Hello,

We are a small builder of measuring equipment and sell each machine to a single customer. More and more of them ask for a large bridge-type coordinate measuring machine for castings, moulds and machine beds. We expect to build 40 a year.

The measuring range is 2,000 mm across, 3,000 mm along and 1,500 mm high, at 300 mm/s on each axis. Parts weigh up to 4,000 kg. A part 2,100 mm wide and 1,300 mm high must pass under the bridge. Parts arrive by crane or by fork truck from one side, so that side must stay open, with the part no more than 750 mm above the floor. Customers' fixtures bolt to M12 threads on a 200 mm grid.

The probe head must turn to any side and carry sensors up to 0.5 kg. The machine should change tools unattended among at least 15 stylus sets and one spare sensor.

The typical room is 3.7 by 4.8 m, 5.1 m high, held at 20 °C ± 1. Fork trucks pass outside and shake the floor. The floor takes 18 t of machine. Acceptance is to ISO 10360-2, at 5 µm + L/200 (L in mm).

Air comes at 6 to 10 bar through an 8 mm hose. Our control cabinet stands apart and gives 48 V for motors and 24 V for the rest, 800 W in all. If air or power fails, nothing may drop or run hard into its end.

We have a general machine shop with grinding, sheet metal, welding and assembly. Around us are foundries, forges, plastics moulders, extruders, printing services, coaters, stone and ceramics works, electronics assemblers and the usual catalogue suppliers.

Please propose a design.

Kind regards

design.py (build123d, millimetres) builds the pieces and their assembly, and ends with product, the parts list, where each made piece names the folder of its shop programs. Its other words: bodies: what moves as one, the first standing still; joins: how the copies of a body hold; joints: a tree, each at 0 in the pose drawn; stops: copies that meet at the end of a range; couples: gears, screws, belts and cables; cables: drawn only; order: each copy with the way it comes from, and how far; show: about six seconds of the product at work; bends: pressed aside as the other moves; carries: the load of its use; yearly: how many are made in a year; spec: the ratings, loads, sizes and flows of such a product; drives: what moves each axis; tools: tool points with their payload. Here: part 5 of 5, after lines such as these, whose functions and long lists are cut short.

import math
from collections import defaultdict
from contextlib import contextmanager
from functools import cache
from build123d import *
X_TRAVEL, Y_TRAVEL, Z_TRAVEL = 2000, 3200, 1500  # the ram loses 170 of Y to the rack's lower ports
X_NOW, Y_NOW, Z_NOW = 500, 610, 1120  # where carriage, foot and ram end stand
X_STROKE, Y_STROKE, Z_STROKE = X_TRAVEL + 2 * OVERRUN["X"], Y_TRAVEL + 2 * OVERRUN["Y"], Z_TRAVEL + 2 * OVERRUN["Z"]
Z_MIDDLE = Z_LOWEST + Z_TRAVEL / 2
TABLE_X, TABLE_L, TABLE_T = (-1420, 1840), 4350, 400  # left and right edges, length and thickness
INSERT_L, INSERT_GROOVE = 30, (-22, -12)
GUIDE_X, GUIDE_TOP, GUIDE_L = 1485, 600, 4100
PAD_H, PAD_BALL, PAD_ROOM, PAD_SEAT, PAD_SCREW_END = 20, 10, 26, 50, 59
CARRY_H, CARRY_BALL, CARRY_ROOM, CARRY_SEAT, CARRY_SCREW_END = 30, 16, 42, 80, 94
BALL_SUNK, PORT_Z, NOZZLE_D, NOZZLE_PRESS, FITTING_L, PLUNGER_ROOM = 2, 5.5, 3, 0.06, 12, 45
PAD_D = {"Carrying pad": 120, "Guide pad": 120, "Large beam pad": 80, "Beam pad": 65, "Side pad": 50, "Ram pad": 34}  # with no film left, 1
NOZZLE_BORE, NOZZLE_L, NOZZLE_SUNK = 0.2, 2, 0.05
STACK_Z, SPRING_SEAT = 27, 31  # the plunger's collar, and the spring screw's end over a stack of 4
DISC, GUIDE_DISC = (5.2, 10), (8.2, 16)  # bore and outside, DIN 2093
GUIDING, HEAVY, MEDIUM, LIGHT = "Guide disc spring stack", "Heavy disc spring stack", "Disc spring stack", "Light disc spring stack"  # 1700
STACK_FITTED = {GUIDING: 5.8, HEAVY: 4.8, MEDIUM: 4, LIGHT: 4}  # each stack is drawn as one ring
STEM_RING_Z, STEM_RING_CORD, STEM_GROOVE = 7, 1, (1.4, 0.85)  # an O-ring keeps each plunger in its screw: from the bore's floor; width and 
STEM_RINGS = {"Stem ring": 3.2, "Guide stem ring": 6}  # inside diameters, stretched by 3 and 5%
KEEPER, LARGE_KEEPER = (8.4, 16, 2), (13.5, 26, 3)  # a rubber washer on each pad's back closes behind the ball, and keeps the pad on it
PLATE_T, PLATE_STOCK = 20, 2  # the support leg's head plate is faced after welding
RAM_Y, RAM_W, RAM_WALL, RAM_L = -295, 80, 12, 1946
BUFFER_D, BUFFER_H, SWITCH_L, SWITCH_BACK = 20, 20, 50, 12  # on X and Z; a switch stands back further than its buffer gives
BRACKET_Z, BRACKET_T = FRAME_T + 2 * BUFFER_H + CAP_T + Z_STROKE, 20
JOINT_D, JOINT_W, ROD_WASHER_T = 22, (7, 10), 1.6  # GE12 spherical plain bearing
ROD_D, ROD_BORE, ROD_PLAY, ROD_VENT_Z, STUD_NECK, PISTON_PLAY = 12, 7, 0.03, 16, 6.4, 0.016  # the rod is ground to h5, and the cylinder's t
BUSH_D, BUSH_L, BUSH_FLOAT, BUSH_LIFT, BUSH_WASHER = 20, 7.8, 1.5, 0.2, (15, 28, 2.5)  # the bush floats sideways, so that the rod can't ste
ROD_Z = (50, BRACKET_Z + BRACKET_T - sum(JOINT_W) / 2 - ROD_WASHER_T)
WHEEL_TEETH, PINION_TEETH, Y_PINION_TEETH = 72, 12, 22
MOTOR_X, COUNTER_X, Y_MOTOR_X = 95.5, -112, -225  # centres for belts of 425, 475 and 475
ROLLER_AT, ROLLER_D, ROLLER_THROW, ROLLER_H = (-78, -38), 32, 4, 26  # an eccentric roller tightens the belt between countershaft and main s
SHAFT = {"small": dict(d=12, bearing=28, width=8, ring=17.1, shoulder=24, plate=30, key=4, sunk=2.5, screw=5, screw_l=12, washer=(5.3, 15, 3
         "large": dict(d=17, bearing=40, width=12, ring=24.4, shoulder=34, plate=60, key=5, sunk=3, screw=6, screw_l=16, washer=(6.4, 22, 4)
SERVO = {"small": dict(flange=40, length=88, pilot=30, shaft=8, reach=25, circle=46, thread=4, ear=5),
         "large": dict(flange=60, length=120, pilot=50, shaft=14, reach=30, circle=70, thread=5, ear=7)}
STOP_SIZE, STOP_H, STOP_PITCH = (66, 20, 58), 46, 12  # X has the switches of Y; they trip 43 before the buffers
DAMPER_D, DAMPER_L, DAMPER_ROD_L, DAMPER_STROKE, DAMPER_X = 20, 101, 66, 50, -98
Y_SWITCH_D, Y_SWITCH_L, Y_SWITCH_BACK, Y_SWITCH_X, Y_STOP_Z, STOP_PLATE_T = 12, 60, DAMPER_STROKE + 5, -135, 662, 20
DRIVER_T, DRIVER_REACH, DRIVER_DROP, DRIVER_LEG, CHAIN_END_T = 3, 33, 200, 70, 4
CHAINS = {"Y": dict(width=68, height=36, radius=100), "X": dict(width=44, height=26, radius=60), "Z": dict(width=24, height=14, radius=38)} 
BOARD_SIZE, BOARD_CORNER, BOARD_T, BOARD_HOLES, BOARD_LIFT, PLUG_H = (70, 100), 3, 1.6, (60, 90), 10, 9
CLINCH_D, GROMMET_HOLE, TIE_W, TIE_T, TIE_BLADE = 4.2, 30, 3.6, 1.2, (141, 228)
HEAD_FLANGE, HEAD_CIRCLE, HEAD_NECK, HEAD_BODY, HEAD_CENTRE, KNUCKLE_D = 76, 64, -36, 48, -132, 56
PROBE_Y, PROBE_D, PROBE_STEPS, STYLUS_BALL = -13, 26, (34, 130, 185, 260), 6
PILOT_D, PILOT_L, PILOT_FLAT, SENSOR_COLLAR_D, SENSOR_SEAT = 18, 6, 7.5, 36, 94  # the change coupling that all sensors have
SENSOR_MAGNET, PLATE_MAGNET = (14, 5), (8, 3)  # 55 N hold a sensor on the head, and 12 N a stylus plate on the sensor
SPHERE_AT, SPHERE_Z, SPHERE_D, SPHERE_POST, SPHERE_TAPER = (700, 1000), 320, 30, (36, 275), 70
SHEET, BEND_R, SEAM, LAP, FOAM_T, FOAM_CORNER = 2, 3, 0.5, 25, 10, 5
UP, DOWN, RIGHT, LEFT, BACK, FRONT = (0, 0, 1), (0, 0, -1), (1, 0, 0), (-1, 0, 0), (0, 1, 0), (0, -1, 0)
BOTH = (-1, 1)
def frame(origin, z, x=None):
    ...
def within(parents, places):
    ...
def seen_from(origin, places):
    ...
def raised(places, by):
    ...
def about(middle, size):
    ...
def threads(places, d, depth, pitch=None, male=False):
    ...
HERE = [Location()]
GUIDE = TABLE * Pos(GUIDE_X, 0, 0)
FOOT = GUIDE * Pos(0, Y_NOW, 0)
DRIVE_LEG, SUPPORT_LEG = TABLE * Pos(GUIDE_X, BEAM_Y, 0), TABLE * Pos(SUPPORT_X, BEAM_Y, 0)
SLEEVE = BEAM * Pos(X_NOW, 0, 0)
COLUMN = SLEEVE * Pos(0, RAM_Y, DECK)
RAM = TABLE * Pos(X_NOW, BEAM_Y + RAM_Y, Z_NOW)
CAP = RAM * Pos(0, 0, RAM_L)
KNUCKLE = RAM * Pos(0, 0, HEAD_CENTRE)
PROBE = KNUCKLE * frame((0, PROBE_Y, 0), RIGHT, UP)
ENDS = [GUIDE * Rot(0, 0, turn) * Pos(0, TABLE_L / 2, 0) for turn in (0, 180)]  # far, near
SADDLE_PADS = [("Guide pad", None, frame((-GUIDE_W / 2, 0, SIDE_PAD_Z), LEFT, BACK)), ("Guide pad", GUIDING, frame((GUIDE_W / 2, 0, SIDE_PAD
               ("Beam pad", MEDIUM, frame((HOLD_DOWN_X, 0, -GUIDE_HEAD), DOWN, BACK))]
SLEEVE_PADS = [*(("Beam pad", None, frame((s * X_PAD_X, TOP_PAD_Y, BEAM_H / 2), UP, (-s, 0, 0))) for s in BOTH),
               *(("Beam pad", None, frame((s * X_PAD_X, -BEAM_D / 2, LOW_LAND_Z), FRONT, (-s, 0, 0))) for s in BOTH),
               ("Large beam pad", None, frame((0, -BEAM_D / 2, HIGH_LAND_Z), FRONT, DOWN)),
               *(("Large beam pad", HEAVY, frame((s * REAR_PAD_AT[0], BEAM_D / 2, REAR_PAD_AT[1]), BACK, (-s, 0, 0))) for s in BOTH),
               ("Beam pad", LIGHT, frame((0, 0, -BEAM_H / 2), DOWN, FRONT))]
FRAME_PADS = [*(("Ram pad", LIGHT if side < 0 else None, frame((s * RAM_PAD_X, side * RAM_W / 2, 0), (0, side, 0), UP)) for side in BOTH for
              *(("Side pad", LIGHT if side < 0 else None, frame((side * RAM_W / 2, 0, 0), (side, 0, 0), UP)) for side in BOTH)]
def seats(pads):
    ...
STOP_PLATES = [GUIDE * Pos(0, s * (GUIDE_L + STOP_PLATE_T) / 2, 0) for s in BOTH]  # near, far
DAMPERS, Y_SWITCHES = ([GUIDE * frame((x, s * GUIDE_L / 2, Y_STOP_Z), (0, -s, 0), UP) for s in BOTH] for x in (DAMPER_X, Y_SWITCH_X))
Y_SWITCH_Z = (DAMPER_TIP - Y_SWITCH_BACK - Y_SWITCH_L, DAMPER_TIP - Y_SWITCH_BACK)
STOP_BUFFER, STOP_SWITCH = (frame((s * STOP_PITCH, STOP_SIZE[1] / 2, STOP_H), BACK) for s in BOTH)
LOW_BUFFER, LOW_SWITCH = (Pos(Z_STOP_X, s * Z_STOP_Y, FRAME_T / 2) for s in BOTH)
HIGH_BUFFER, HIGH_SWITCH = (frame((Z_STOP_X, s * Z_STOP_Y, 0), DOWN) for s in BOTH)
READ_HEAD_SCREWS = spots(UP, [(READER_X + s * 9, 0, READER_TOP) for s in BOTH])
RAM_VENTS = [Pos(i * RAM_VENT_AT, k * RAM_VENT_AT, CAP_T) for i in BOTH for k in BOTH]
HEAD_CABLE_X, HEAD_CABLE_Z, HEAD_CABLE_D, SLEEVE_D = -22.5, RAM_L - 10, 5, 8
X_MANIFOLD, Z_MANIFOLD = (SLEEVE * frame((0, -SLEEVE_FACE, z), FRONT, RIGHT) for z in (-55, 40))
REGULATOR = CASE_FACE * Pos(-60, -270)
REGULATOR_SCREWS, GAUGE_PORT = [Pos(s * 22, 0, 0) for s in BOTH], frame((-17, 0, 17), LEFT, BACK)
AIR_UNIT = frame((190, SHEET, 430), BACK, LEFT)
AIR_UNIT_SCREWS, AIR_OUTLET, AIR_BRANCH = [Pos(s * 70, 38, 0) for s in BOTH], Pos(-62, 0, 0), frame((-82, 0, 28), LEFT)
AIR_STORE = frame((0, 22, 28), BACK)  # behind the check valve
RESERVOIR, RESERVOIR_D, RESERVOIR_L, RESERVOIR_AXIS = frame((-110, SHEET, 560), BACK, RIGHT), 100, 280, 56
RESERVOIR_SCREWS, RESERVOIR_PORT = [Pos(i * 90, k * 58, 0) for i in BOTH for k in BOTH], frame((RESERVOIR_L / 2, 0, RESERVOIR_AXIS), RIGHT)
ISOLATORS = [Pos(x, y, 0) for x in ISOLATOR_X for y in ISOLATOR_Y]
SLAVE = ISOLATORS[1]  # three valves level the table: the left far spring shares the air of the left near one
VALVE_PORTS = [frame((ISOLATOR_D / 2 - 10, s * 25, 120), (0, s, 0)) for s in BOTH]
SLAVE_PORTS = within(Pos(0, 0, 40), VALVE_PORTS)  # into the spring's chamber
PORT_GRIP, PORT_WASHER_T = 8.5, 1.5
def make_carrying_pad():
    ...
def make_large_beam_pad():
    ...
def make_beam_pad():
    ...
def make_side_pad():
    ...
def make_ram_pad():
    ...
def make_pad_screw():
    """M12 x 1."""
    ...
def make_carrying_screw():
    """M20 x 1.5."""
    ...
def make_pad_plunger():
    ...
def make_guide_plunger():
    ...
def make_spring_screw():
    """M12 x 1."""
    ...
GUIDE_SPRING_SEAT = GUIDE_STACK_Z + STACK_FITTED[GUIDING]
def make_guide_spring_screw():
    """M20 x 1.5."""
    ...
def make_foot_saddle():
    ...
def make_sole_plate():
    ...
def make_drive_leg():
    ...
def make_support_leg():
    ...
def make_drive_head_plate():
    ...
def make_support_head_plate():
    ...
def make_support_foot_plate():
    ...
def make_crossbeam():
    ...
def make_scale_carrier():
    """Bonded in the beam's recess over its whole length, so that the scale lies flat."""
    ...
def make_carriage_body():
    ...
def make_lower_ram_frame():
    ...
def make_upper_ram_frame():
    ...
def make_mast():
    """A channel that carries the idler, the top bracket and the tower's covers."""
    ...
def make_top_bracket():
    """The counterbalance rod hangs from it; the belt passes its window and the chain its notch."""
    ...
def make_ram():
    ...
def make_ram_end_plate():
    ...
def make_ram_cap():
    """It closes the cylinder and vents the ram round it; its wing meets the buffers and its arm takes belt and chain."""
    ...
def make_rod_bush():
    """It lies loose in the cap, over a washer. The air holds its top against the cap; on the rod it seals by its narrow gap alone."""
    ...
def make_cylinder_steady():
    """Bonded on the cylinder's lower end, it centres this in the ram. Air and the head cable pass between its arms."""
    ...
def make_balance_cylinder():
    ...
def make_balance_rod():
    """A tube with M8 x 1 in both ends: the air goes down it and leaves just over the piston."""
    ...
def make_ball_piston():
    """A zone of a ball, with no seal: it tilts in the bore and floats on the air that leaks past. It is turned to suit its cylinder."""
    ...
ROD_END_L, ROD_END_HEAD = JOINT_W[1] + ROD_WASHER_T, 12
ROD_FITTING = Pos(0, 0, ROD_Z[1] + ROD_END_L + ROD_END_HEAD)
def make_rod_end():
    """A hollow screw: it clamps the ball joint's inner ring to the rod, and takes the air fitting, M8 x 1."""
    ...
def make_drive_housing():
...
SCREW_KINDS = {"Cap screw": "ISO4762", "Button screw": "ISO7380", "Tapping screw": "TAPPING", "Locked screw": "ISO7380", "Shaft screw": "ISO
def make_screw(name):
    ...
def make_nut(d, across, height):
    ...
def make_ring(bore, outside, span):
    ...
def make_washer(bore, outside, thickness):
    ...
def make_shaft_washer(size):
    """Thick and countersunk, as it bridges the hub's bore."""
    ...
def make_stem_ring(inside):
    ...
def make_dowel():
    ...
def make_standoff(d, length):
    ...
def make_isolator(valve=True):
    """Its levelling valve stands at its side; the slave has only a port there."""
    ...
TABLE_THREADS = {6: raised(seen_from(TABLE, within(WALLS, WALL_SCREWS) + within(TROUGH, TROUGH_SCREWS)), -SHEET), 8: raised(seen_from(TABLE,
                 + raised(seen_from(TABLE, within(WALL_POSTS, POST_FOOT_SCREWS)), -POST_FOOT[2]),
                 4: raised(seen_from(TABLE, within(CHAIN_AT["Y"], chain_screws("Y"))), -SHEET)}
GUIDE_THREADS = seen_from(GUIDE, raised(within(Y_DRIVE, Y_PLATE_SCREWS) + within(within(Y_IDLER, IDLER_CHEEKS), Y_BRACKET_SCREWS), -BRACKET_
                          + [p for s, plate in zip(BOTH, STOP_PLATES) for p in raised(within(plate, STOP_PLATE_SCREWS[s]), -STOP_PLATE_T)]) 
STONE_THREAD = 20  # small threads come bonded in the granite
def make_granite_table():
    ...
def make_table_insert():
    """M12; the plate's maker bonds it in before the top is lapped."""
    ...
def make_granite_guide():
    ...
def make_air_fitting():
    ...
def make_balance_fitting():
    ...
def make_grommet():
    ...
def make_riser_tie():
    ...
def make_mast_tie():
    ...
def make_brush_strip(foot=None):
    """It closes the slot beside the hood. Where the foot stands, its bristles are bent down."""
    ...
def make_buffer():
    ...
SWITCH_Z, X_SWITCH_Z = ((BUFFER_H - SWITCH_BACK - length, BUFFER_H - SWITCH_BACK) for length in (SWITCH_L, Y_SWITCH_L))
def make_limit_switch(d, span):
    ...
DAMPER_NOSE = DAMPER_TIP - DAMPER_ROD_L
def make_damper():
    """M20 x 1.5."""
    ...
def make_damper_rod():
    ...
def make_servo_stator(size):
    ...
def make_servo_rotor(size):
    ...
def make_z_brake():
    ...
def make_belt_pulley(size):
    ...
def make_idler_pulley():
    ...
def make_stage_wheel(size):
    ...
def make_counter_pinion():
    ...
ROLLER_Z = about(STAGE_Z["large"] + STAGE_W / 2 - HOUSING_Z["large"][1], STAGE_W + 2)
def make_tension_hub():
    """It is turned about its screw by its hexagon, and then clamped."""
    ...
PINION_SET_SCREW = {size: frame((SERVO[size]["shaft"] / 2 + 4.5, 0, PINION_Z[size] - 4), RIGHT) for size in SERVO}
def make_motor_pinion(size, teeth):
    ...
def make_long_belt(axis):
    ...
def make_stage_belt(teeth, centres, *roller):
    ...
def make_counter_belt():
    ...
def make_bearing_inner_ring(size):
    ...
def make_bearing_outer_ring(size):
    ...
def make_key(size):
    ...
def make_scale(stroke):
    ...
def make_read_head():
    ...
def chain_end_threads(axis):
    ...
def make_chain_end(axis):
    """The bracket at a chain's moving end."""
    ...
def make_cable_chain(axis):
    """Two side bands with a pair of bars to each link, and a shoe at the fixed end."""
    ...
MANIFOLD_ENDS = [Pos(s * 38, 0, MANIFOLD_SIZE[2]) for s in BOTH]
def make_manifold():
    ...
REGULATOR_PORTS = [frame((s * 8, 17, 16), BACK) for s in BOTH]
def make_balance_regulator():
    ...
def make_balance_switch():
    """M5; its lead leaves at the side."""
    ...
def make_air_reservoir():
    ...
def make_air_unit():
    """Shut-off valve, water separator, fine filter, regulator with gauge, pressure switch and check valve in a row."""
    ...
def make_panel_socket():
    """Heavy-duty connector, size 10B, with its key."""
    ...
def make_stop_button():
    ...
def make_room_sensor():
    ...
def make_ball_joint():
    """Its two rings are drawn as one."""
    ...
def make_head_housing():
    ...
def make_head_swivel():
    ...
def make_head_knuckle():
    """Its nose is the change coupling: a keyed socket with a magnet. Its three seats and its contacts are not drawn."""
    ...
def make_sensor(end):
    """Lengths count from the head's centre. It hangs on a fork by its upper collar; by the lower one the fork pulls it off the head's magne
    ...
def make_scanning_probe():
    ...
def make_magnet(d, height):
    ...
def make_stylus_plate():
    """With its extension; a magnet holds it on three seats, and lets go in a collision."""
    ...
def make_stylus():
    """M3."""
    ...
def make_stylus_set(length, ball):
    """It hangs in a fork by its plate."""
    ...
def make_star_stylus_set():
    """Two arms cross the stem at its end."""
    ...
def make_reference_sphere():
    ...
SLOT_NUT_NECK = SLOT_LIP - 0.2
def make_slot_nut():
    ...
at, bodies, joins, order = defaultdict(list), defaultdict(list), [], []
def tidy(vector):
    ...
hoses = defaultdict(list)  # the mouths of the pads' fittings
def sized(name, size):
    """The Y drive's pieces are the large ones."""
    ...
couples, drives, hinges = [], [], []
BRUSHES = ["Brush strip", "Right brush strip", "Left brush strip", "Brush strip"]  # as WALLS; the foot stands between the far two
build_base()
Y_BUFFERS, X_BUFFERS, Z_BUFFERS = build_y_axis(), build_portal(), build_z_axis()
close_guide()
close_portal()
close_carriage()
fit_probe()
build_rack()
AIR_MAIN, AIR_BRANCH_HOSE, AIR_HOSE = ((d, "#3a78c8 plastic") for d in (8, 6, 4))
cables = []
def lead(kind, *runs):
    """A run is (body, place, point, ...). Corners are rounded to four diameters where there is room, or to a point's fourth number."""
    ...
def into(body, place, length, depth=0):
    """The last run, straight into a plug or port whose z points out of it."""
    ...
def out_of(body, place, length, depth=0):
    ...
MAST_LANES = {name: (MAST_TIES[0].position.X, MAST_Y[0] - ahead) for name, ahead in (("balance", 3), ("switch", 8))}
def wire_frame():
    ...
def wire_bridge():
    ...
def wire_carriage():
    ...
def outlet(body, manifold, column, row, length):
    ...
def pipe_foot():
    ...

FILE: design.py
def pipe_carriage():
    lead(AIR_MAIN, out_of("carriage", Z_MANIFOLD * MANIFOLD_ENDS[0], 40, 8), into("carriage", X_MANIFOLD * MANIFOLD_ENDS[0], 40, 8))
    top, low, high, rear, under = (hoses["carriage"][a:b] for a, b in ((0, 2), (2, 4), (4, 5), (5, 7), (7, 8)))
    for i, s in enumerate(BOTH):
        lead(AIR_HOSE, out_of("carriage", top[i], 24, 8), ("carriage", SLEEVE, (s * 17, -190, 133.5), (s * 50, -190, 80), (s * 50, -190, -10)), outlet("carriage", X_MANIFOLD, 5 * i, 1, 30))
        lead(AIR_HOSE, out_of("carriage", rear[i], 13.5, 8), ("carriage", SLEEVE, (s * 11, 100, 136), (s * 11, -200, 136), (s * 57, -208, 80), (s * 57, -208, -20)), outlet("carriage", X_MANIFOLD, 5 * i, 0, 48))
        lead(AIR_HOSE, out_of("carriage", low[i], 35, 8), ("carriage", SLEEVE, (s * 6, -97, -17), (s * 6, -180, -17)), outlet("carriage", X_MANIFOLD, 2 + i, 1, 20))
    lead(AIR_HOSE, out_of("carriage", high[0], 38.5, 8), ("carriage", SLEEVE, (0, -195, -5)), outlet("carriage", X_MANIFOLD, 1, 1, 35))
    lead(AIR_HOSE, out_of("carriage", under[0], 57, 8), ("carriage", SLEEVE, (0, -101, -19), (0, -190, -19)), outlet("carriage", X_MANIFOLD, 2, 0, 30))
    for row, group in enumerate(("lower", "upper")):
        for i, mouth in enumerate(hoses[group]):
            (x, y, z), s, level = (COLUMN.inverse() * mouth).position, BOTH[i % 2], -144 + 12 * row
            bend = level + BOTH[row] * (24, 0, 12)[i // 2]
            way = ([(s * 58, y, bend), (s * 58, 55, bend)], [], [(x, 55, bend)])[i // 2]
            lead(AIR_HOSE, out_of("carriage", mouth, abs(z - bend), 8), ("carriage", COLUMN, *way), outlet("carriage", Z_MANIFOLD, (0, 5, 2, 3, 1, 4)[i], row, 25))
    inlet, balance = within(REGULATOR, REGULATOR_PORTS)
    lead(AIR_HOSE, out_of("carriage", inlet, 47, 8), ("carriage", COLUMN, (-105, -160, -206), (-105, 60, -206)), outlet("carriage", X_MANIFOLD, 1, 0, 40))
    mouth, lane = ROD_FITTING * Pos(0, 0, FITTING_L), MAST_LANES["balance"]
    lead(AIR_BRANCH_HOSE, out_of("carriage", balance, 59, 8), ("carriage", COLUMN, (-105, -150, -194), (-105, 30, -194), (-108, 90, -100), (*lane, -20), (*lane, mouth.position.Z + 50)),
         into("carriage", COLUMN * mouth, 50, 8))


def pipe_base():
    """From the service unit to the reservoir, and from one levelling valve to the next."""
    left_near, _, right_near, right_far = (within(place, VALVE_PORTS) for place in ISOLATORS)
    lead(AIR_MAIN, out_of("frame", ENDS[0] * AIR_UNIT * AIR_STORE, 108, 8), into("frame", ENDS[0] * RESERVOIR * RESERVOIR_PORT, 60, 8))
    lead(AIR_BRANCH_HOSE, out_of("frame", ENDS[0] * AIR_UNIT * AIR_BRANCH, 40, 8), ("frame", GUIDE, (312, TABLE_L / 2 + 30, -TABLE_T - 130)), into("frame", right_far[1], 200, 8))
    for start, end in ((right_far[0], right_near[1]), (right_near[0], left_near[0]), (ISOLATORS[0] * SLAVE_PORTS[1], SLAVE * SLAVE_PORTS[0])):
        lead(AIR_BRANCH_HOSE, out_of("frame", start, 250, 8), into("frame", end, 250, 8))


wire_frame()
wire_bridge()
wire_carriage()
pipe_foot()
pipe_carriage()
pipe_base()

# ---------------------------------------------------------------- the list of pieces

ALU, EXTRUDED, CAST, COVER, STEEL, STAINLESS = "aluminium 6061-T6", "aluminium 6063-T6", "aluminium A356", "aluminium 5052-H32", "mild steel S235", "stainless steel 303"
WHITE, BLACK, DARK, GREY, PALE, BRIGHT = "#dddcde paint", "#1c1c1d paint", "#38383a paint", "#808085 paint", "#a9a9ad paint", "aluminium"
DYED_BLACK, DYED_GREY, HARD_COAT = "#29292b anodised", "#68686c anodised", "#38383a anodised"


def made(material, finish, *names, **more):
    return {n: {"folder": n.lower().replace(" ", "_"), "material": material, "finish": finish, **more} for n in names}


def bought(what, material, finish, grams=None, **more):
    return {"bought": what, "material": material, "finish": finish, **({"grams": grams} if grams else {}), **more}


def screw_name(name):
    kind, size = name.rsplit(" ", 1)
    return f"{SCREW_KINDS[kind]} {size}" + " with thread-locking coat" * (kind in ("Locked screw", "Shaft screw", "Set screw"))


def tapped(places, d, depth, pitch=None):
    return {"threads": threads(places, d, depth, pitch)}


def stud(z, d, length, pitch=None):
    return threads([Pos(0, 0, z)], d, length, pitch, male=True)


def standoff(d, length):
    return bought(f"hexagon stand-off M{d} x {length}, male-female", "steel", "zinc steel", threads=stud(0, d, d + 2) + threads([Pos(0, 0, length)], d, d + 3))


def servo(axis, size, what, grams):
    return {f"{axis} servo stator": bought(what, "aluminium", BLACK, grams[0]),
            f"{axis} servo rotor": bought(what, "steel", "steel", grams[1])}


def pinion(size, teeth):
    return bought(f"timing pulley HTD 5M, {teeth} teeth, bore {SERVO[size]['shaft']}", "steel", "blackened steel", **tapped(raised([PINION_SET_SCREW[size]], 0.5), 3, 5))


def energy_chain(axis, **more):
    return bought("energy chain {width} x {height}, R{radius}, with end brackets".format(**CHAINS[axis]), "PA6", "black plastic", **more)


GRANITE_PLATE = "granite surface plate 3260 x 4350 x 400, lapped, with bonded stainless inserts"
Z_SERVO = "AC servo motor 100 W 48 V 0.32 N m 3000 rpm with encoder and power-off permanent-magnet holding brake 1.4 N m 24 V"
PROBE_HEAD = "articulating probe head, two motor-driven axes with encoders and index locks, magnetic change coupling, 24 V"
DAMPER = "hydraulic shock absorber M20 x 1.5, stroke 50, 60 J, with return spring"
TENSIONER = "eccentric tension roller 32 x 18 on ball bearings, throw 4, for M8"
WALL_THREAD, LARGE_WALL_THREAD = PAD_SEAT - PAD_ROOM, CARRY_SEAT - CARRY_ROOM
pieces = {
    **made(ALU, HARD_COAT, *PAD_D),
    **made(ALU, HARD_COAT, "Guide pad", folder="carrying_pad"),
    **made(STAINLESS, "stainless steel", "Pad screw", threads=stud(PAD_SCREW_END, 12, PAD_SCREW_END - PAD_ROOM, 1)),
    **made(STAINLESS, "stainless steel", "Spring screw", threads=stud(PAD_SCREW_END, 12, PAD_SCREW_END - SPRING_SEAT, 1)),
    **made(STAINLESS, "stainless steel", "Carrying screw", threads=stud(CARRY_SCREW_END, 20, CARRY_SCREW_END - CARRY_ROOM + 2, 1.5)),
    **made(STAINLESS, "stainless steel", "Guide spring screw", threads=stud(CARRY_SCREW_END, 20, CARRY_SCREW_END - GUIDE_SPRING_SEAT, 1.5)),
    **made(STAINLESS, "stainless steel", "Pad plunger", "Guide plunger", "Idler axle"),
    **made(CAST, DARK, "Foot saddle", threads=threads(seats(SADDLE_PADS[2:]), 12, WALL_THREAD, 1) + threads([Pos(0, 0, CARRY_SEAT), *seats(SADDLE_PADS[:2])], 20, LARGE_WALL_THREAD, 1.5)),
    **made(CAST, DARK, "Carriage body", **tapped(seats(SLEEVE_PADS), 12, WALL_THREAD, 1)),
    **made(ALU, BRIGHT, "Lower ram frame", **tapped(seats(FRAME_PADS), 12, WALL_THREAD, 1)),
    **made(ALU, BRIGHT, "Upper ram frame", threads=threads(seats(FRAME_PADS), 12, WALL_THREAD, 1) + threads([LOW_SWITCH], 8, 16, 1)),
    **made(ALU, BRIGHT, "Top bracket", **tapped([HIGH_SWITCH], 8, BRACKET_T, 1)),
    **made(ALU, BRIGHT, "Stop block", **tapped([STOP_SWITCH], Y_SWITCH_D, STOP_SIZE[1], 1)),
    **made(ALU, BRIGHT, "Stop plate", threads=threads(seen_from(STOP_PLATES[0], DAMPERS[:1]), DAMPER_D, STOP_PLATE_T, 1.5) + threads(seen_from(STOP_PLATES[0], Y_SWITCHES[:1]), Y_SWITCH_D, STOP_PLATE_T, 1)),
    **made(STEEL, GREY, "Sole plate", "Drive leg", "Drive head plate", "Support leg", "Support head plate"),
    **made(STEEL, GREY, "Support foot plate", **tapped(HERE, 20, PLATE_T, 1.5)),
    **made(EXTRUDED, DYED_BLACK, "Crossbeam"),
    **made(EXTRUDED, HARD_COAT, "Ram"),
    **made(EXTRUDED, DARK, "Guide hood"),
    **made(EXTRUDED, DYED_GREY, "Scale carrier"),
    **made(EXTRUDED, BRIGHT, "Mast", "Rack post", "Rack rail", "Rail spacer"),
    **made(ALU, BRIGHT, "Ram cap", "Ram end plate", "Drive housing", "Y drive plate", "Idler block", "Y idler bracket", "Drive shelf", "Idler shelf",
           "Belt clamp", "Clamp cap", "Y belt clamp", "Y clamp cap", "Bearing spacer", "Y bearing spacer", "Cylinder steady", "Hood splice", "Rack foot", "Wall post", "Wall post foot"),
    **made(ALU, DYED_BLACK, "Rack base"),
    **made(ALU, DYED_BLACK, "Sphere post", threads=stud(-4, 12, 16)),
    **made("brass C360", "brass", "Rod bush"),
    **made("brass C360", "brass", "Ball piston", threads=stud(10, 8, 8, 1)),
    **made(STAINLESS, "stainless steel", "Rod end", threads=stud(0, 8, 10, 1) + threads([Pos(0, 0, ROD_END_L + ROD_END_HEAD)], 8, 7, 1)),
    **made("stainless steel 304", "stainless steel", "Balance cylinder", "Bearing cap", "Y bearing cap", "Flexure", "Read head bracket", "Chain driver", "Tie bracket"),
    **made("stainless steel 304", "stainless steel", "Balance rod", **tapped([frame((0, 0, 0), DOWN), Pos(0, 0, ROD_Z[1] - ROD_Z[0])], 8, 12, 1)),
    **made("steel C45", "blackened steel", "Drive shaft", "Y drive shaft"),
    **made(COVER, DARK, "Guide wall", "Far end cover", "Near end cover", "Chain trough"),
    **made(COVER, BLACK, "Front foot cover", "Rear foot cover", "Left carriage cover", "Right carriage cover", "Carriage roof", "Carriage front"),
    **made(COVER, WHITE, "Support leg cover", "Support head cover", "Support leg panel", "Support leg lid", "Drive leg front", "Drive leg cover", "Drive leg panel", "Drive leg lid",
           "Beam tray", "Beam canopy", "Tower front", "Left tower side", "Right tower side", "Tower cap"),
    **made("foam", "#2a2a2a rubber", "Tower foam", "Support leg foam", "Drive leg foam", "Beam foam"),
    **made("PA12", "#97979a paint", "Front hood"),
    **made("PA12", "#c4c2c0 paint", "Interface box"),
    **made("acetal (POM)", "black plastic", "Stylus port", "Sensor port"),
    **made("FR4", "green plastic", "Junction board"),

    "Granite table": bought(GRANITE_PLATE, "granite", "#57575a paint", 15_310_000,
                            threads=[t for d, places in TABLE_THREADS.items() for t in threads(places, d, STONE_THREAD)]),
    "Table insert": bought(GRANITE_PLATE, "stainless steel", "stainless steel", **tapped(HERE, 12, INSERT_L)),
    "Granite guide": bought("granite guide beam 200 x 600 x 4100, lapped, with inserts", "granite", "#57575a paint", 920_000, **tapped(GUIDE_THREADS, 8, STONE_THREAD)),
    "Isolator": bought("air spring isolator with levelling valve, 6000 kg", "steel", DARK, 75_000),
    "Slave isolator": bought("air spring isolator without a valve, 6000 kg", "steel", DARK, 74_000),
    **{name: bought("rubber washer {} x {} x {}".format(*size), "rubber NBR", "black rubber") for name, size in (("Pad keeper", KEEPER), ("Large pad keeper", LARGE_KEEPER))},
    **{name: {"bought": f"ORING {inside}x{STEM_RING_CORD}"} for name, inside in STEM_RINGS.items()},
    "Pad nozzle": bought("jewel orifice 0.2 in a brass holder 3 x 2", "brass", "brass"),
    "Air fitting": bought("push-in air fitting M5 for hose 4", "brass", "chrome", threads=stud(0, 5, 4)),
    "Balance fitting": bought("push-in air fitting M8 x 1 for hose 6", "brass", "chrome", threads=stud(0, 8, 6, 1)),
    GUIDING: bought("disc springs DIN 2093 A 16 x 8.2 x 0.9, three nests of two, 6.45 free, 1700 N as fitted", "spring steel", "blackened steel"),
    HEAVY: bought("disc springs DIN 2093 A 10 x 5.2 x 0.5, three nests of three, 5.25 free, 800 N as fitted", "spring steel", "blackened steel"),
    MEDIUM: bought("disc springs DIN 2093 B 10 x 5.2 x 0.4, three nests of three, 4.5 free, 500 N as fitted", "spring steel", "blackened steel"),
    LIGHT: bought("disc springs DIN 2093 B 10 x 5.2 x 0.4, seven in series, 4.9 free, 140 N as fitted", "spring steel", "blackened steel"),
    "Locknut M12": {"bought": "ISO4035 M12x1"}, "Locknut M20": {"bought": "ISO4035 M20x1.5"}, "Switch nut M8": {"bought": "ISO4035 M8x1"},
    "Nut M4": {"bought": "ISO4032 M4"}, "Nut M5": {"bought": "ISO4032 M5"}, "Rod washer": {"bought": "ISO7089 M8"}, "Bush washer": {"bought": "ISO7089 M14"},
    "Dowel": {"bought": "ISO2338 8x24"}, "Clinch stand-off": {"bought": "STANDOFF M3x12"},
    "Grommet": bought("cable grommet for a hole of 30 in sheet of 2", "rubber", "black rubber"),
    "Cable sleeve": bought("cable sleeve 5 x 8 x 12", "rubber", "black rubber"),
    "Riser tie": bought("cable tie 3.6 x 200", "PA6", "black plastic", flexible=True), "Mast tie": bought("cable tie 3.6 x 100", "PA6", "black plastic", flexible=True),
    **{name: bought("self-adhesive brush strip, nylon bristles 45, 2165 long", "PA6", "black plastic", flexible=True) for name in BRUSHES},
    "Bearing inner ring": {"bought": "BEARING 6001"}, "Bearing outer ring": {"bought": "BEARING 6001"},
    "Y bearing inner ring": {"bought": "BEARING 6203"}, "Y bearing outer ring": {"bought": "BEARING 6203"},
    "Key": bought("parallel key DIN 6885 A 4 x 4 x 16", "steel", "steel"),
    "Y key": bought("parallel key DIN 6885 A 5 x 5 x 16", "steel", "steel"),
    **{sized("Shaft washer", size): bought("countersunk shaft-end washer {} x {} x {}".format(*s["washer"]), "steel", "blackened steel") for size, s in SHAFT.items()},
    "Spring washer": bought("conical spring washer DIN 6796 for M6, 14 x 1.5", "spring steel", "blackened steel"),
    "Buffer": bought("rubber buffer 20 x 20 with stud M6", "rubber", "black rubber", 14, threads=stud(0, 6, 10)),
    "Limit switch": bought("photoelectric limit switch M8 x 1, background suppression, set from 7 to 30 mm, PNP, 24 V", "brass", "chrome", 15, threads=stud(SWITCH_Z[1], 8, SWITCH_L, 1)),
    "X limit switch": bought("photoelectric limit switch M12 x 1, background suppression, 20 to 120 mm, set to 55, PNP, 24 V", "brass", "chrome", 30, threads=stud(X_SWITCH_Z[1], Y_SWITCH_D, Y_SWITCH_L, 1)),
    "Y limit switch": bought("photoelectric limit switch M12 x 1, background suppression, 20 to 120 mm, set to 95, PNP, 24 V", "brass", "chrome", 30, threads=stud(Y_SWITCH_Z[1], Y_SWITCH_D, Y_SWITCH_L, 1)),
    "Damper": bought(DAMPER, "steel", "blackened steel", 200, threads=stud(DAMPER_NOSE, DAMPER_D, DAMPER_L, 1.5)), "Damper rod": bought(DAMPER, "steel", "chrome", 35),
    **servo("Y", "large", "AC servo motor 400 W 48 V 1.27 N m 3000 rpm with encoder", (1050, 350)),
    **servo("X", "small", "AC servo motor 100 W 48 V 0.32 N m 3000 rpm with encoder", (390, 110)),
    **servo("Z", "small", Z_SERVO, (390, 110)),
    "Z brake": bought(Z_SERVO, "steel", "steel", 260),
    "Belt pulley": bought("timing pulley AT5, 25 teeth, bore 12 with keyway", "steel", "blackened steel"),
    "Y belt pulley": bought("timing pulley AT5, 25 teeth, bore 17 with keyway", "steel", "blackened steel"),
    "Idler pulley": bought("timing idler AT5, 25 teeth, bored 28", "aluminium", BRIGHT),
    "Stage wheel": bought("timing pulley HTD 5M, 72 teeth, bore 12 with keyway", "steel", "blackened steel"),
    "Y stage wheel": bought("timing pulley HTD 5M, 72 teeth, bore 17 with keyway", "steel", "blackened steel"),
    "Tension hub": bought(TENSIONER, "steel", "zinc steel", 65), "Tension roller": bought(TENSIONER, "steel", "steel", 55),
    "Counter pinion": bought("timing pulley HTD 5M, 22 teeth, bore 17 with keyway", "steel", "blackened steel"),
    "Motor pinion": pinion("small", PINION_TEETH), "Y motor pinion": pinion("large", Y_PINION_TEETH),
    "Stage belt": bought("timing belt HTD 425-5M-15", "rubber", "black rubber", 25),
    **{name: bought("timing belt HTD 475-5M-15", "rubber", "black rubber", 28) for name in ("Y stage belt", "Y counter belt")},
    **{f"{axis} belt": bought(f"timing belt 25 AT5 with steel cords, {axis} axis", "TPU", "#c8c8c0 plastic", grams) for axis, grams in (("Y", 725), ("X", 480), ("Z", 290))},
    **{f"{axis} scale": bought(f"glass-ceramic linear encoder scale with reference mark, {travel} mm, on elastic tape", "glass", GREY) for axis, travel in (("Y", Y_TRAVEL), ("X", X_TRAVEL), ("Z", Z_TRAVEL))},
    "Read head": bought("optical linear encoder read head, 0.2 micron, A, B and reference pulse, 5 V 100 mA", "zinc", BLACK, 20, **tapped(READ_HEAD_SCREWS, 3, 6)),
    **{f"{axis} cable chain": energy_chain(axis) for axis in CHAINS},
    **{f"{axis} chain end": energy_chain(axis, **tapped(chain_end_threads(axis) if axis != "Z" else [], 4, CHAIN_END_T)) for axis in CHAINS},
    "Manifold": bought("push-in air manifold, 2 x 8 and 12 x 4, self-sealing ports", "PBT-GF30", "#3060a8 plastic", 60),
    "Balance regulator": bought("precision air regulator 0.1 to 4 bar", "aluminium", BRIGHT, 140, **tapped([GAUGE_PORT], 5, 6)),
    "Balance switch": bought("pressure switch M5, 1 to 10 bar, PNP, 24 V", "PBT-GF30", "black plastic", 15, threads=stud(0, 5, 4)),
    "Air reservoir": bought("air reservoir 2 l, 16 bar, with feet", "stainless steel", "stainless steel", 1700),
    "Air unit": bought("air service unit 6 to 10 bar: shut-off valve, separator, filter, regulator, gauge, pressure switch 24 V, check valve", "aluminium", PALE, 1400),
    "Motor socket": bought("heavy-duty supply socket 10B for the plug from the cabinet, keyed, 18 contacts, 48 V 16 A", "aluminium", GREY, 160),
    "Signal socket": bought("heavy-duty signal socket 10B for the plug from the cabinet, keyed, three modules of 36 contacts, 24 V", "aluminium", GREY, 160),
    "Stop button": bought("emergency stop button 22 mm, two opening contacts, with clamp ring", "PC", "#c0281e plastic", 60),
    "Room sensor": bought("room temperature sensor in a housing, 24 V, 0 to 10 V out", "ABS", "black plastic", 50),
    "Ball joint": bought("spherical plain bearing GE12", "steel", "steel", 17),
    "Head housing": bought(PROBE_HEAD, "aluminium", PALE, 450), "Head swivel": bought(PROBE_HEAD, "aluminium", "#c4c2c0 paint", 400),
    "Head knuckle": bought(PROBE_HEAD, "aluminium", BLACK, 150),
    **{name: {"bought": "MAGNET {}x{}".format(*size)} for name, size in (("Sensor magnet", SENSOR_MAGNET), ("Plate magnet", PLATE_MAGNET))},
    "Scanning probe": bought("passive scanning probe sensor with collision contact, on a change coupling", "steel", DARK, 130),
    "Stylus plate": bought("stylus adapter plate with carbon extension M3", "steel", GREY, 20, **tapped([Pos(0, 0, PROBE_STEPS[2])], 3, 6)),
    "Stylus": bought("stylus M3 x 75 with ruby ball 6", "steel", "steel", 5, threads=stud(PROBE_STEPS[2], 3, 4)),
    **{name: bought(f"{name.lower()} on an adapter plate", "steel", "steel", 25) for name in ("Long stylus set", "Stylus set", "Star stylus set", "Short stylus set")},
    "Parked probe": bought("touch-trigger probe on a change coupling", "steel", GREY, 180), "Parked adapter": bought("change coupling for a further sensor", "steel", DARK, 90),
    "Reference sphere": bought("ceramic reference sphere 30 on a stem M6", "ceramic", "white plastic", 75, threads=stud(0, 6, 9)),
    "Slot nut": bought("slot nut M6 for slot 8", "steel", "zinc steel", **tapped([Pos(0, 0, SLOT_NUT_NECK)], 6, 4 + SLOT_NUT_NECK)),
    "Stand-off M3x10": standoff(3, BOARD_LIFT), **{f"Stand-off M5x{length}": standoff(5, length) for length in (15, 30, 40, 60, 70)},
    **{name: {"bought": screw_name(name)} for name in at if name.rsplit(" ", 1)[0] in SCREW_KINDS},
}


def air_way(bar, inlet, outlet, bore):
    return {"of": "air", "bar": bar, "in": tidy(inlet.position), "out": tidy(outlet.position), "bore": bore}


def placed(name, shape=None):
    shape = make_screw(name) if shape is None else shape
    return [shape.moved(place) for place in at[name]]


if __name__ == "__main__":
    assembly = Compound(children=[
        *placed("Isolator", make_isolator()),  # Isolator
        *placed("Slave isolator", make_isolator(valve=False)),  # Slave isolator
        *placed("Granite table", make_granite_table()),  # Granite table
        *placed("Table insert", make_table_insert()),  # Table insert
        *placed("Granite guide", make_granite_guide()),  # Granite guide
        *placed("Y scale", make_scale(Y_STROKE)),  # Y scale
        *placed("Chain trough", make_chain_trough()),  # Chain trough
        *placed("Foot saddle", make_foot_saddle()),  # Foot saddle
        *placed("Dowel", make_dowel()),  # Dowel
        *placed("Carrying screw", make_carrying_screw()),  # Carrying screw
        *placed("Locknut M20", make_nut(20, 30, 10)),  # Locknut M20
        *placed("Carrying pad", make_carrying_pad()),  # Carrying pad
        *placed("Pad nozzle", make_ring(NOZZLE_BORE, NOZZLE_D + NOZZLE_PRESS, (NOZZLE_SUNK, NOZZLE_SUNK + NOZZLE_L))),  # Pad nozzle
        *placed("Large pad keeper", make_washer(*LARGE_KEEPER)),  # Large pad keeper
        *placed("Pad keeper", make_washer(*KEEPER)),  # Pad keeper
        *placed("Air fitting", make_air_fitting()),  # Air fitting
        *placed("Pad screw", make_pad_screw()),  # Pad screw
        *placed("Locknut M12", make_nut(12, 18, 6)),  # Locknut M12
        *placed("Guide pad", make_carrying_pad()),  # Guide pad
        *placed("Guide plunger", make_guide_plunger()),  # Guide plunger
        *placed("Guide disc spring stack", make_washer(*GUIDE_DISC, STACK_FITTED[GUIDING])),  # Guide disc spring stack
        *placed("Guide stem ring", make_stem_ring(STEM_RINGS["Guide stem ring"])),  # Guide stem ring
        *placed("Guide spring screw", make_guide_spring_screw()),  # Guide spring screw
        *placed("Spring screw", make_spring_screw()),  # Spring screw
        *placed("Heavy disc spring stack", make_washer(*DISC, STACK_FITTED[HEAVY])),  # Heavy disc spring stack
        *placed("Pad plunger", make_pad_plunger()),  # Pad plunger
        *placed("Stem ring", make_stem_ring(STEM_RINGS["Stem ring"])),  # Stem ring
        *placed("Light disc spring stack", make_washer(*DISC, STACK_FITTED[LIGHT])),  # Light disc spring stack
        *placed("Side pad", make_side_pad()),  # Side pad
        *placed("Read head bracket", make_read_head_bracket()),  # Read head bracket
        *placed("Read head", make_read_head()),  # Read head
        *placed("Chain driver", make_chain_driver()),  # Chain driver
        *placed("Manifold", make_manifold()),  # Manifold
        *placed("Flexure", make_flexure()),  # Flexure
        *placed("Belt clamp", make_belt_clamp()),  # Belt clamp
        *placed("Y belt clamp", make_y_belt_clamp()),  # Y belt clamp
        *placed("Stop plate", make_stop_plate()),  # Stop plate
        *placed("Damper", make_damper()),  # Damper
        *placed("Damper rod", make_damper_rod()),  # Damper rod
        *placed("Y limit switch", make_limit_switch(Y_SWITCH_D, Y_SWITCH_Z)),  # Y limit switch
        *placed("Stop block", make_stop_block()),  # Stop block
        *placed("Buffer", make_buffer()),  # Buffer
        *placed("X limit switch", make_limit_switch(Y_SWITCH_D, X_SWITCH_Z)),  # X limit switch
        *placed("Limit switch", make_limit_switch(8, SWITCH_Z)),  # Limit switch
        *placed("Switch nut M8", make_nut(8, 13, 4)),  # Switch nut M8
        *placed("Y drive plate", make_y_drive_plate()),  # Y drive plate
        *placed("Y servo stator", make_servo_stator("large")),  # Y servo stator
        *placed("Y servo rotor", make_servo_rotor("large")),  # Y servo rotor
        *placed("Y motor pinion", make_motor_pinion("large", Y_PINION_TEETH)),  # Y motor pinion
        *placed("Nut M5", make_nut(5, 8, 4.7)),  # Nut M5
        *placed("Drive shaft", make_drive_shaft()),  # Drive shaft
        *placed("Y drive shaft", make_y_drive_shaft()),  # Y drive shaft
        *placed("Bearing spacer", make_bearing_spacer()),  # Bearing spacer
        *placed("Y bearing spacer", make_y_bearing_spacer()),  # Y bearing spacer
        *placed("Bearing inner ring", make_bearing_inner_ring("small")),  # Bearing inner ring
        *placed("Y bearing inner ring", make_bearing_inner_ring("large")),  # Y bearing inner ring
        *placed("Bearing outer ring", make_bearing_outer_ring("small")),  # Bearing outer ring
        *placed("Y bearing outer ring", make_bearing_outer_ring("large")),  # Y bearing outer ring
        *placed("Bearing cap", make_bearing_cap()),  # Bearing cap
        *placed("Y bearing cap", make_y_bearing_cap()),  # Y bearing cap
        *placed("Key", make_key("small")),  # Key
        *placed("Y key", make_key("large")),  # Y key
        *placed("Stage wheel", make_stage_wheel("small")),  # Stage wheel
        *placed("Y stage wheel", make_stage_wheel("large")),  # Y stage wheel
        *placed("Belt pulley", make_belt_pulley("small")),  # Belt pulley
        *placed("Y belt pulley", make_belt_pulley("large")),  # Y belt pulley
        *placed("Shaft washer", make_shaft_washer("small")),  # Shaft washer
        *placed("Y shaft washer", make_shaft_washer("large")),  # Y shaft washer
        *placed("Counter pinion", make_counter_pinion()),  # Counter pinion
        *placed("Tension hub", make_tension_hub()),  # Tension hub
        *placed("Tension roller", make_ring(22.1, ROLLER_D, ROLLER_Z)),  # Tension roller
        *placed("Y counter belt", make_counter_belt()),  # Y counter belt
        *placed("Y stage belt", make_stage_belt(Y_PINION_TEETH, COUNTER_X - Y_MOTOR_X)),  # Y stage belt
        *placed("Y idler bracket", make_y_idler_bracket()),  # Y idler bracket
        *placed("Idler block", make_idler_block()),  # Idler block
        *placed("Idler axle", make_idler_axle()),  # Idler axle
        *placed("Idler pulley", make_idler_pulley()),  # Idler pulley
        *placed("Y belt", make_long_belt("Y")),  # Y belt
        *placed("Clamp cap", make_clamp_cap()),  # Clamp cap
        *placed("Y clamp cap", make_y_clamp_cap()),  # Y clamp cap
        *placed("Y cable chain", make_cable_chain("Y")),  # Y cable chain
        *placed("Y chain end", make_chain_end("Y")),  # Y chain end
        *placed("Far end cover", make_far_end_cover()),  # Far end cover
        *placed("Clinch stand-off", make_ring(3, CLINCH_D, (0, SHEET + BOARD_LIFT))),  # Clinch stand-off
        *placed("Junction board", make_junction_board()),  # Junction board
        *placed("Motor socket", make_panel_socket()),  # Motor socket
        *placed("Signal socket", make_panel_socket()),  # Signal socket
        *placed("Air unit", make_air_unit()),  # Air unit
        *placed("Air reservoir", make_air_reservoir()),  # Air reservoir
        *placed("Near end cover", make_near_end_cover()),  # Near end cover
        *placed("Stop button", make_stop_button()),  # Stop button
        *placed("Guide hood", make_guide_hood()),  # Guide hood
        *placed("Hood splice", make_hood_splice()),  # Hood splice
        *placed("Sole plate", make_sole_plate()),  # Sole plate
        *placed("Drive leg", make_drive_leg()),  # Drive leg
        *placed("Drive head plate", make_drive_head_plate()),  # Drive head plate
        *placed("Support foot plate", make_support_foot_plate()),  # Support foot plate
        *placed("Support leg", make_support_leg()),  # Support leg
        *placed("Support head plate", make_support_head_plate()),  # Support head plate
        *placed("Crossbeam", make_crossbeam()),  # Crossbeam
        *placed("Scale carrier", make_scale_carrier()),  # Scale carrier
        *placed("X scale", make_scale(X_STROKE)),  # X scale
        *placed("Carriage body", make_carriage_body()),  # Carriage body
        *placed("Beam pad", make_beam_pad()),  # Beam pad
        *placed("Large beam pad", make_large_beam_pad()),  # Large beam pad
        *placed("Disc spring stack", make_washer(*DISC, STACK_FITTED[MEDIUM])),  # Disc spring stack
        *placed("Drive shelf", make_drive_shelf()),  # Drive shelf
        *placed("Idler shelf", make_idler_shelf()),  # Idler shelf
        *placed("Drive housing", make_drive_housing()),  # Drive housing
        *placed("X servo stator", make_servo_stator("small")),  # X servo stator
        *placed("X servo rotor", make_servo_rotor("small")),  # X servo rotor
        *placed("Motor pinion", make_motor_pinion("small", PINION_TEETH)),  # Motor pinion
        *placed("Nut M4", make_nut(4, 7, 3.2)),  # Nut M4
        *placed("Stage belt", make_stage_belt(PINION_TEETH, MOTOR_X)),  # Stage belt
        *placed("X belt", make_long_belt("X")),  # X belt
        *placed("Stand-off M3x10", make_standoff(3, BOARD_LIFT)),  # Stand-off M3x10
        *placed("Tie bracket", make_tie_bracket()),  # Tie bracket
        *placed("Riser tie", make_riser_tie()),  # Riser tie
        *placed("Lower ram frame", make_lower_ram_frame()),  # Lower ram frame
        *placed("Ram pad", make_ram_pad()),  # Ram pad
        *placed("Upper ram frame", make_upper_ram_frame()),  # Upper ram frame
        *placed("Ram", make_ram()),  # Ram
        *placed("Z scale", make_scale(Z_STROKE)),  # Z scale
        *placed("Cable sleeve", make_ring(HEAD_CABLE_D, SLEEVE_D, (-RAM_WALL, 0))),  # Cable sleeve
        *placed("Ram end plate", make_ram_end_plate()),  # Ram end plate
        *placed("Ram cap", make_ram_cap()),  # Ram cap
        *placed("Rod bush", make_rod_bush()),  # Rod bush
        *placed("Bush washer", make_washer(*BUSH_WASHER)),  # Bush washer
        *placed("Balance rod", make_balance_rod()),  # Balance rod
        *placed("Ball piston", make_ball_piston()),  # Ball piston
        *placed("Balance cylinder", make_balance_cylinder()),  # Balance cylinder
        *placed("Cylinder steady", make_cylinder_steady()),  # Cylinder steady
        *placed("Z servo stator", make_servo_stator("small")),  # Z servo stator
        *placed("Z servo rotor", make_servo_rotor("small")),  # Z servo rotor
        *placed("Z brake", make_z_brake()),  # Z brake
        *placed("Mast", make_mast()),  # Mast
        *placed("Rod washer", make_ring(8.4, 16, (0, ROD_WASHER_T))),  # Rod washer
        *placed("Top bracket", make_top_bracket()),  # Top bracket
        *placed("Ball joint", make_ball_joint()),  # Ball joint
        *placed("Rod end", make_rod_end()),  # Rod end
        *placed("Balance fitting", make_balance_fitting()),  # Balance fitting
        *placed("Mast tie", make_mast_tie()),  # Mast tie
        *placed("Z cable chain", make_cable_chain("Z")),  # Z cable chain
        *placed("Z chain end", make_chain_end("Z")),  # Z chain end
        *placed("Z belt", make_long_belt("Z")),  # Z belt
        *placed("Wall post foot", make_wall_post_foot()),  # Wall post foot
        *placed("Wall post", make_wall_post()),  # Wall post
        *placed("Guide wall", make_guide_wall()),  # Guide wall
        *placed("Brush strip", make_brush_strip()),  # Brush strip
        *placed("Right brush strip", make_brush_strip(Y_NOW - TABLE_L / 4)),  # Right brush strip
        *placed("Left brush strip", make_brush_strip(TABLE_L / 4 - Y_NOW)),  # Left brush strip
        *placed("Stand-off M5x70", make_standoff(5, 70)),  # Stand-off M5x70
        *placed("Front foot cover", make_front_foot_cover()),  # Front foot cover
        *placed("Rear foot cover", make_rear_foot_cover()),  # Rear foot cover
        *placed("Stand-off M5x15", make_standoff(5, 15)),  # Stand-off M5x15
        *placed("Support leg cover", make_support_leg_cover()),  # Support leg cover
        *placed("Support leg foam", make_support_leg_foam()),  # Support leg foam
        *placed("Support head cover", make_support_head_cover()),  # Support head cover
        *placed("Support leg panel", make_support_leg_panel()),  # Support leg panel
        *placed("Support leg lid", make_support_leg_lid()),  # Support leg lid
        *placed("Room sensor", make_room_sensor()),  # Room sensor
        *placed("Stand-off M5x30", make_standoff(5, 30)),  # Stand-off M5x30
        *placed("Drive leg cover", make_drive_leg_cover()),  # Drive leg cover
        *placed("Drive leg foam", make_drive_leg_foam()),  # Drive leg foam
        *placed("Drive leg front", make_drive_leg_front()),  # Drive leg front
        *placed("Drive leg panel", make_drive_leg_panel()),  # Drive leg panel
        *placed("Drive leg lid", make_drive_leg_lid()),  # Drive leg lid
        *placed("Beam tray", make_beam_tray()),  # Beam tray
        *placed("X cable chain", make_cable_chain("X")),  # X cable chain
        *placed("X chain end", make_chain_end("X")),  # X chain end
        *placed("Beam canopy", make_beam_canopy()),  # Beam canopy
        *placed("Beam foam", make_beam_foam()),  # Beam foam
        *placed("Left tower side", make_left_tower_side()),  # Left tower side
        *placed("Tower foam", make_tower_foam()),  # Tower foam
        *placed("Right tower side", make_right_tower_side()),  # Right tower side
        *placed("Tower front", make_tower_front()),  # Tower front
        *placed("Tower cap", make_tower_cap()),  # Tower cap
        *placed("Stand-off M5x40", make_standoff(5, 40)),  # Stand-off M5x40
        *placed("Stand-off M5x60", make_standoff(5, 60)),  # Stand-off M5x60
        *placed("Carriage front", make_carriage_front()),  # Carriage front
        *placed("Grommet", make_grommet()),  # Grommet
        *placed("Balance regulator", make_balance_regulator()),  # Balance regulator
        *placed("Balance switch", make_balance_switch()),  # Balance switch
        *placed("Front hood", make_front_hood()),  # Front hood
        *placed("Interface box", make_interface_box()),  # Interface box
        *placed("Carriage roof", make_carriage_roof()),  # Carriage roof
        *placed("Left carriage cover", make_left_carriage_cover()),  # Left carriage cover
        *placed("Right carriage cover", make_right_carriage_cover()),  # Right carriage cover
        *placed("Head housing", make_head_housing()),  # Head housing
        *placed("Head swivel", make_head_swivel()),  # Head swivel
        *placed("Head knuckle", make_head_knuckle()),  # Head knuckle
        *placed("Sensor magnet", make_magnet(*SENSOR_MAGNET)),  # Sensor magnet
        *placed("Scanning probe", make_scanning_probe()),  # Scanning probe
        *placed("Plate magnet", make_magnet(*PLATE_MAGNET)),  # Plate magnet
        *placed("Stylus plate", make_stylus_plate()),  # Stylus plate
        *placed("Stylus", make_stylus()),  # Stylus
        *placed("Rack base", make_rack_base()),  # Rack base
        *placed("Rack foot", make_rack_foot()),  # Rack foot
        *placed("Rack post", make_rack_post()),  # Rack post
        *placed("Slot nut", make_slot_nut()),  # Slot nut
        *placed("Rail spacer", make_rail_spacer()),  # Rail spacer
        *placed("Rack rail", make_rack_rail()),  # Rack rail
        *placed("Stylus port", make_stylus_port()),  # Stylus port
        *placed("Sensor port", make_sensor_port()),  # Sensor port
        *placed("Spring washer", make_ring(6.4, 14, (0, PORT_WASHER_T))),  # Spring washer
        *placed("Long stylus set", make_stylus_set(170, 5)),  # Long stylus set
        *placed("Stylus set", make_stylus_set(132, 10)),  # Stylus set
        *placed("Star stylus set", make_star_stylus_set()),  # Star stylus set
        *placed("Short stylus set", make_stylus_set(62, 16)),  # Short stylus set
        *placed("Parked probe", make_sensor(SENSOR_SEAT + 140)),  # Parked probe
        *placed("Parked adapter", make_sensor(SENSOR_SEAT + 30)),  # Parked adapter
        *placed("Sphere post", make_sphere_post()),  # Sphere post
        *placed("Reference sphere", make_reference_sphere()),  # Reference sphere
        *placed("Button screw M3x6"),  # Button screw M3x6
        *placed("Button screw M3x8"),  # Button screw M3x8
        *placed("Button screw M4x6"),  # Button screw M4x6
        *placed("Button screw M4x8"),  # Button screw M4x8
        *placed("Button screw M4x10"),  # Button screw M4x10
        *placed("Button screw M4x12"),  # Button screw M4x12
        *placed("Button screw M4x16"),  # Button screw M4x16
        *placed("Button screw M5x8"),  # Button screw M5x8
        *placed("Button screw M6x12"),  # Button screw M6x12
        *placed("Button screw M6x16"),  # Button screw M6x16
        *placed("Button screw M8x16"),  # Button screw M8x16
        *placed("Button screw M8x20"),  # Button screw M8x20
        *placed("Cap screw M4x16"),  # Cap screw M4x16
        *placed("Cap screw M6x16"),  # Cap screw M6x16
        *placed("Cap screw M6x25"),  # Cap screw M6x25
        *placed("Cap screw M6x30"),  # Cap screw M6x30
        *placed("Cap screw M6x60"),  # Cap screw M6x60
        *placed("Cap screw M6x130"),  # Cap screw M6x130
        *placed("Cap screw M8x25"),  # Cap screw M8x25
        *placed("Cap screw M8x35"),  # Cap screw M8x35
        *placed("Cap screw M8x40"),  # Cap screw M8x40
        *placed("Cap screw M8x45"),  # Cap screw M8x45
        *placed("Cap screw M8x120"),  # Cap screw M8x120
        *placed("Cap screw M10x40"),  # Cap screw M10x40
        *placed("Cap screw M12x30"),  # Cap screw M12x30
        *placed("Locked screw M4x12"),  # Locked screw M4x12
        *placed("Locked screw M4x16"),  # Locked screw M4x16
        *placed("Locked screw M5x10"),  # Locked screw M5x10
        *placed("Locked screw M5x12"),  # Locked screw M5x12
        *placed("Locked screw M5x20"),  # Locked screw M5x20
        *placed("Locked screw M6x35"),  # Locked screw M6x35
        *placed("Shaft screw M5x12"),  # Shaft screw M5x12
        *placed("Shaft screw M6x16"),  # Shaft screw M6x16
        *placed("Set screw M3x5"),  # Set screw M3x5
        *placed("Tapping screw 4.2x9.5"),  # Tapping screw 4.2x9.5
        *placed("Tapping screw 4.2x13"),  # Tapping screw 4.2x13
    ])

ranges = {"Y": list(about(-Y_NOW, Y_STROKE)), "X": list(about(-X_NOW, X_STROKE)), "Z": list(about(Z_MIDDLE - Z_NOW, Z_STROKE))}  # from buffer to buffer
TIP = (PROBE * Pos(0, 0, PROBE_STEPS[3] - STYLUS_BALL / 2)).position
OVER_SPHERE = {"X": SPHERE_AT[0] - X_NOW, "Y": SPHERE_AT[1] - TIP.Y}
TOUCH = SPHERE_Z + SPHERE_D / 2 + PROBE_STEPS[3] - HEAD_CENTRE - Z_NOW + 0.5

product = {
    "name": "Bridge coordinate measuring machine, gantry type",
    "yearly": 40,
    "pieces": pieces,
    "bodies": dict(bodies),
    "joins": joins,
    "joints": [{"name": "Y", "type": "slide", "on": "frame", "moves": "bridge", "at": tidy((FOOT * Pos(0, 0, GUIDE_TOP)).position), "axis": list(BACK), "range": ranges["Y"]},
               {"name": "X", "type": "slide", "on": "bridge", "moves": "carriage", "at": tidy(SLEEVE.position), "axis": list(RIGHT), "range": ranges["X"]},
               {"name": "Z", "type": "slide", "on": "carriage", "moves": "ram", "at": tidy(COLUMN.position), "axis": list(UP), "range": ranges["Z"]},
               {"name": "A", "type": "hinge", "on": "ram", "moves": "swivel", "at": tidy((RAM * Pos(0, 0, HEAD_NECK)).position), "axis": list(UP), "range": [-180, 180]},
               {"name": "B", "type": "hinge", "on": "swivel", "moves": "knuckle", "at": tidy(KNUCKLE.position), "axis": list(BACK), "range": [-25, 205]},
               *hinges],
    "stops": [{"joint": joint, "at": end, "between": [striker, buffer]}
              for joint, strikers, buffers in (("Y", ("Foot saddle-2", "Foot saddle-1"), Y_BUFFERS), ("X", ("Chain driver-2", "Carriage body-1"), X_BUFFERS), ("Z", ("Ram cap-1",) * 2, Z_BUFFERS))
              for end, striker, buffer in zip(ranges[joint], strikers, buffers)],
    "couples": couples,
    "bends": [[brush, saddle] for brush in ("Brush strip-1", "Brush strip-2", "Right brush strip-1", "Left brush strip-1") for saddle in ("Foot saddle-1", "Foot saddle-2")],
    "drives": drives,
    "tools": [{"on": "Stylus-1", "at": tidy(TIP), "payload_kg": 0.05}, {"on": "Head knuckle-1", "at": tidy((PROBE * Pos(0, 0, PROBE_STEPS[0])).position), "payload_kg": 0.5}],
    "cables": cables,
    "order": order,
    "show": [{"move": {**OVER_SPHERE, "B": 90}, "seconds": 1.2}, {"move": {"Z": TOUCH}, "seconds": 0.8}, {"move": {"Z": 400}, "seconds": 0.8},
             {"move": {"X": -1200, "Y": -1500, "A": -90}, "seconds": 1.8}, {"move": {"Z": PROBE_STEPS[3] - HEAD_CENTRE - Z_NOW + 1}, "seconds": 1},
             {"move": {"X": 0, "Y": 0, "Z": 0, "A": 0, "B": 0}, "seconds": 1.8}],
    "carries": [{"on": ["Granite table-1"], "newtons": 40_000}],
    "spec": {"grams": 17_000_000,
             "volts": 48, "watts": 800,
             "flows": [air_way(3.2, COLUMN * ROD_FITTING * Pos(0, 0, FITTING_L - 2), COLUMN * Pos(ROD_D / 2 - 1, 0, ROD_Z[0] + ROD_VENT_Z), 3),
                       air_way(5, hoses["support"][0] * Pos(0, 0, -2), SUPPORT_LEG * Pos(0, 0, PORT_Z - 2), 2),
                       air_way(0.01, COLUMN * Pos(0, 0, ROD_Z[0] - 40), CAP * RAM_VENTS[0] * Pos(0, 0, -2), 6)]},  # down the counterbalance rod; through a pad to its nozzle; from under the piston to a vent
}
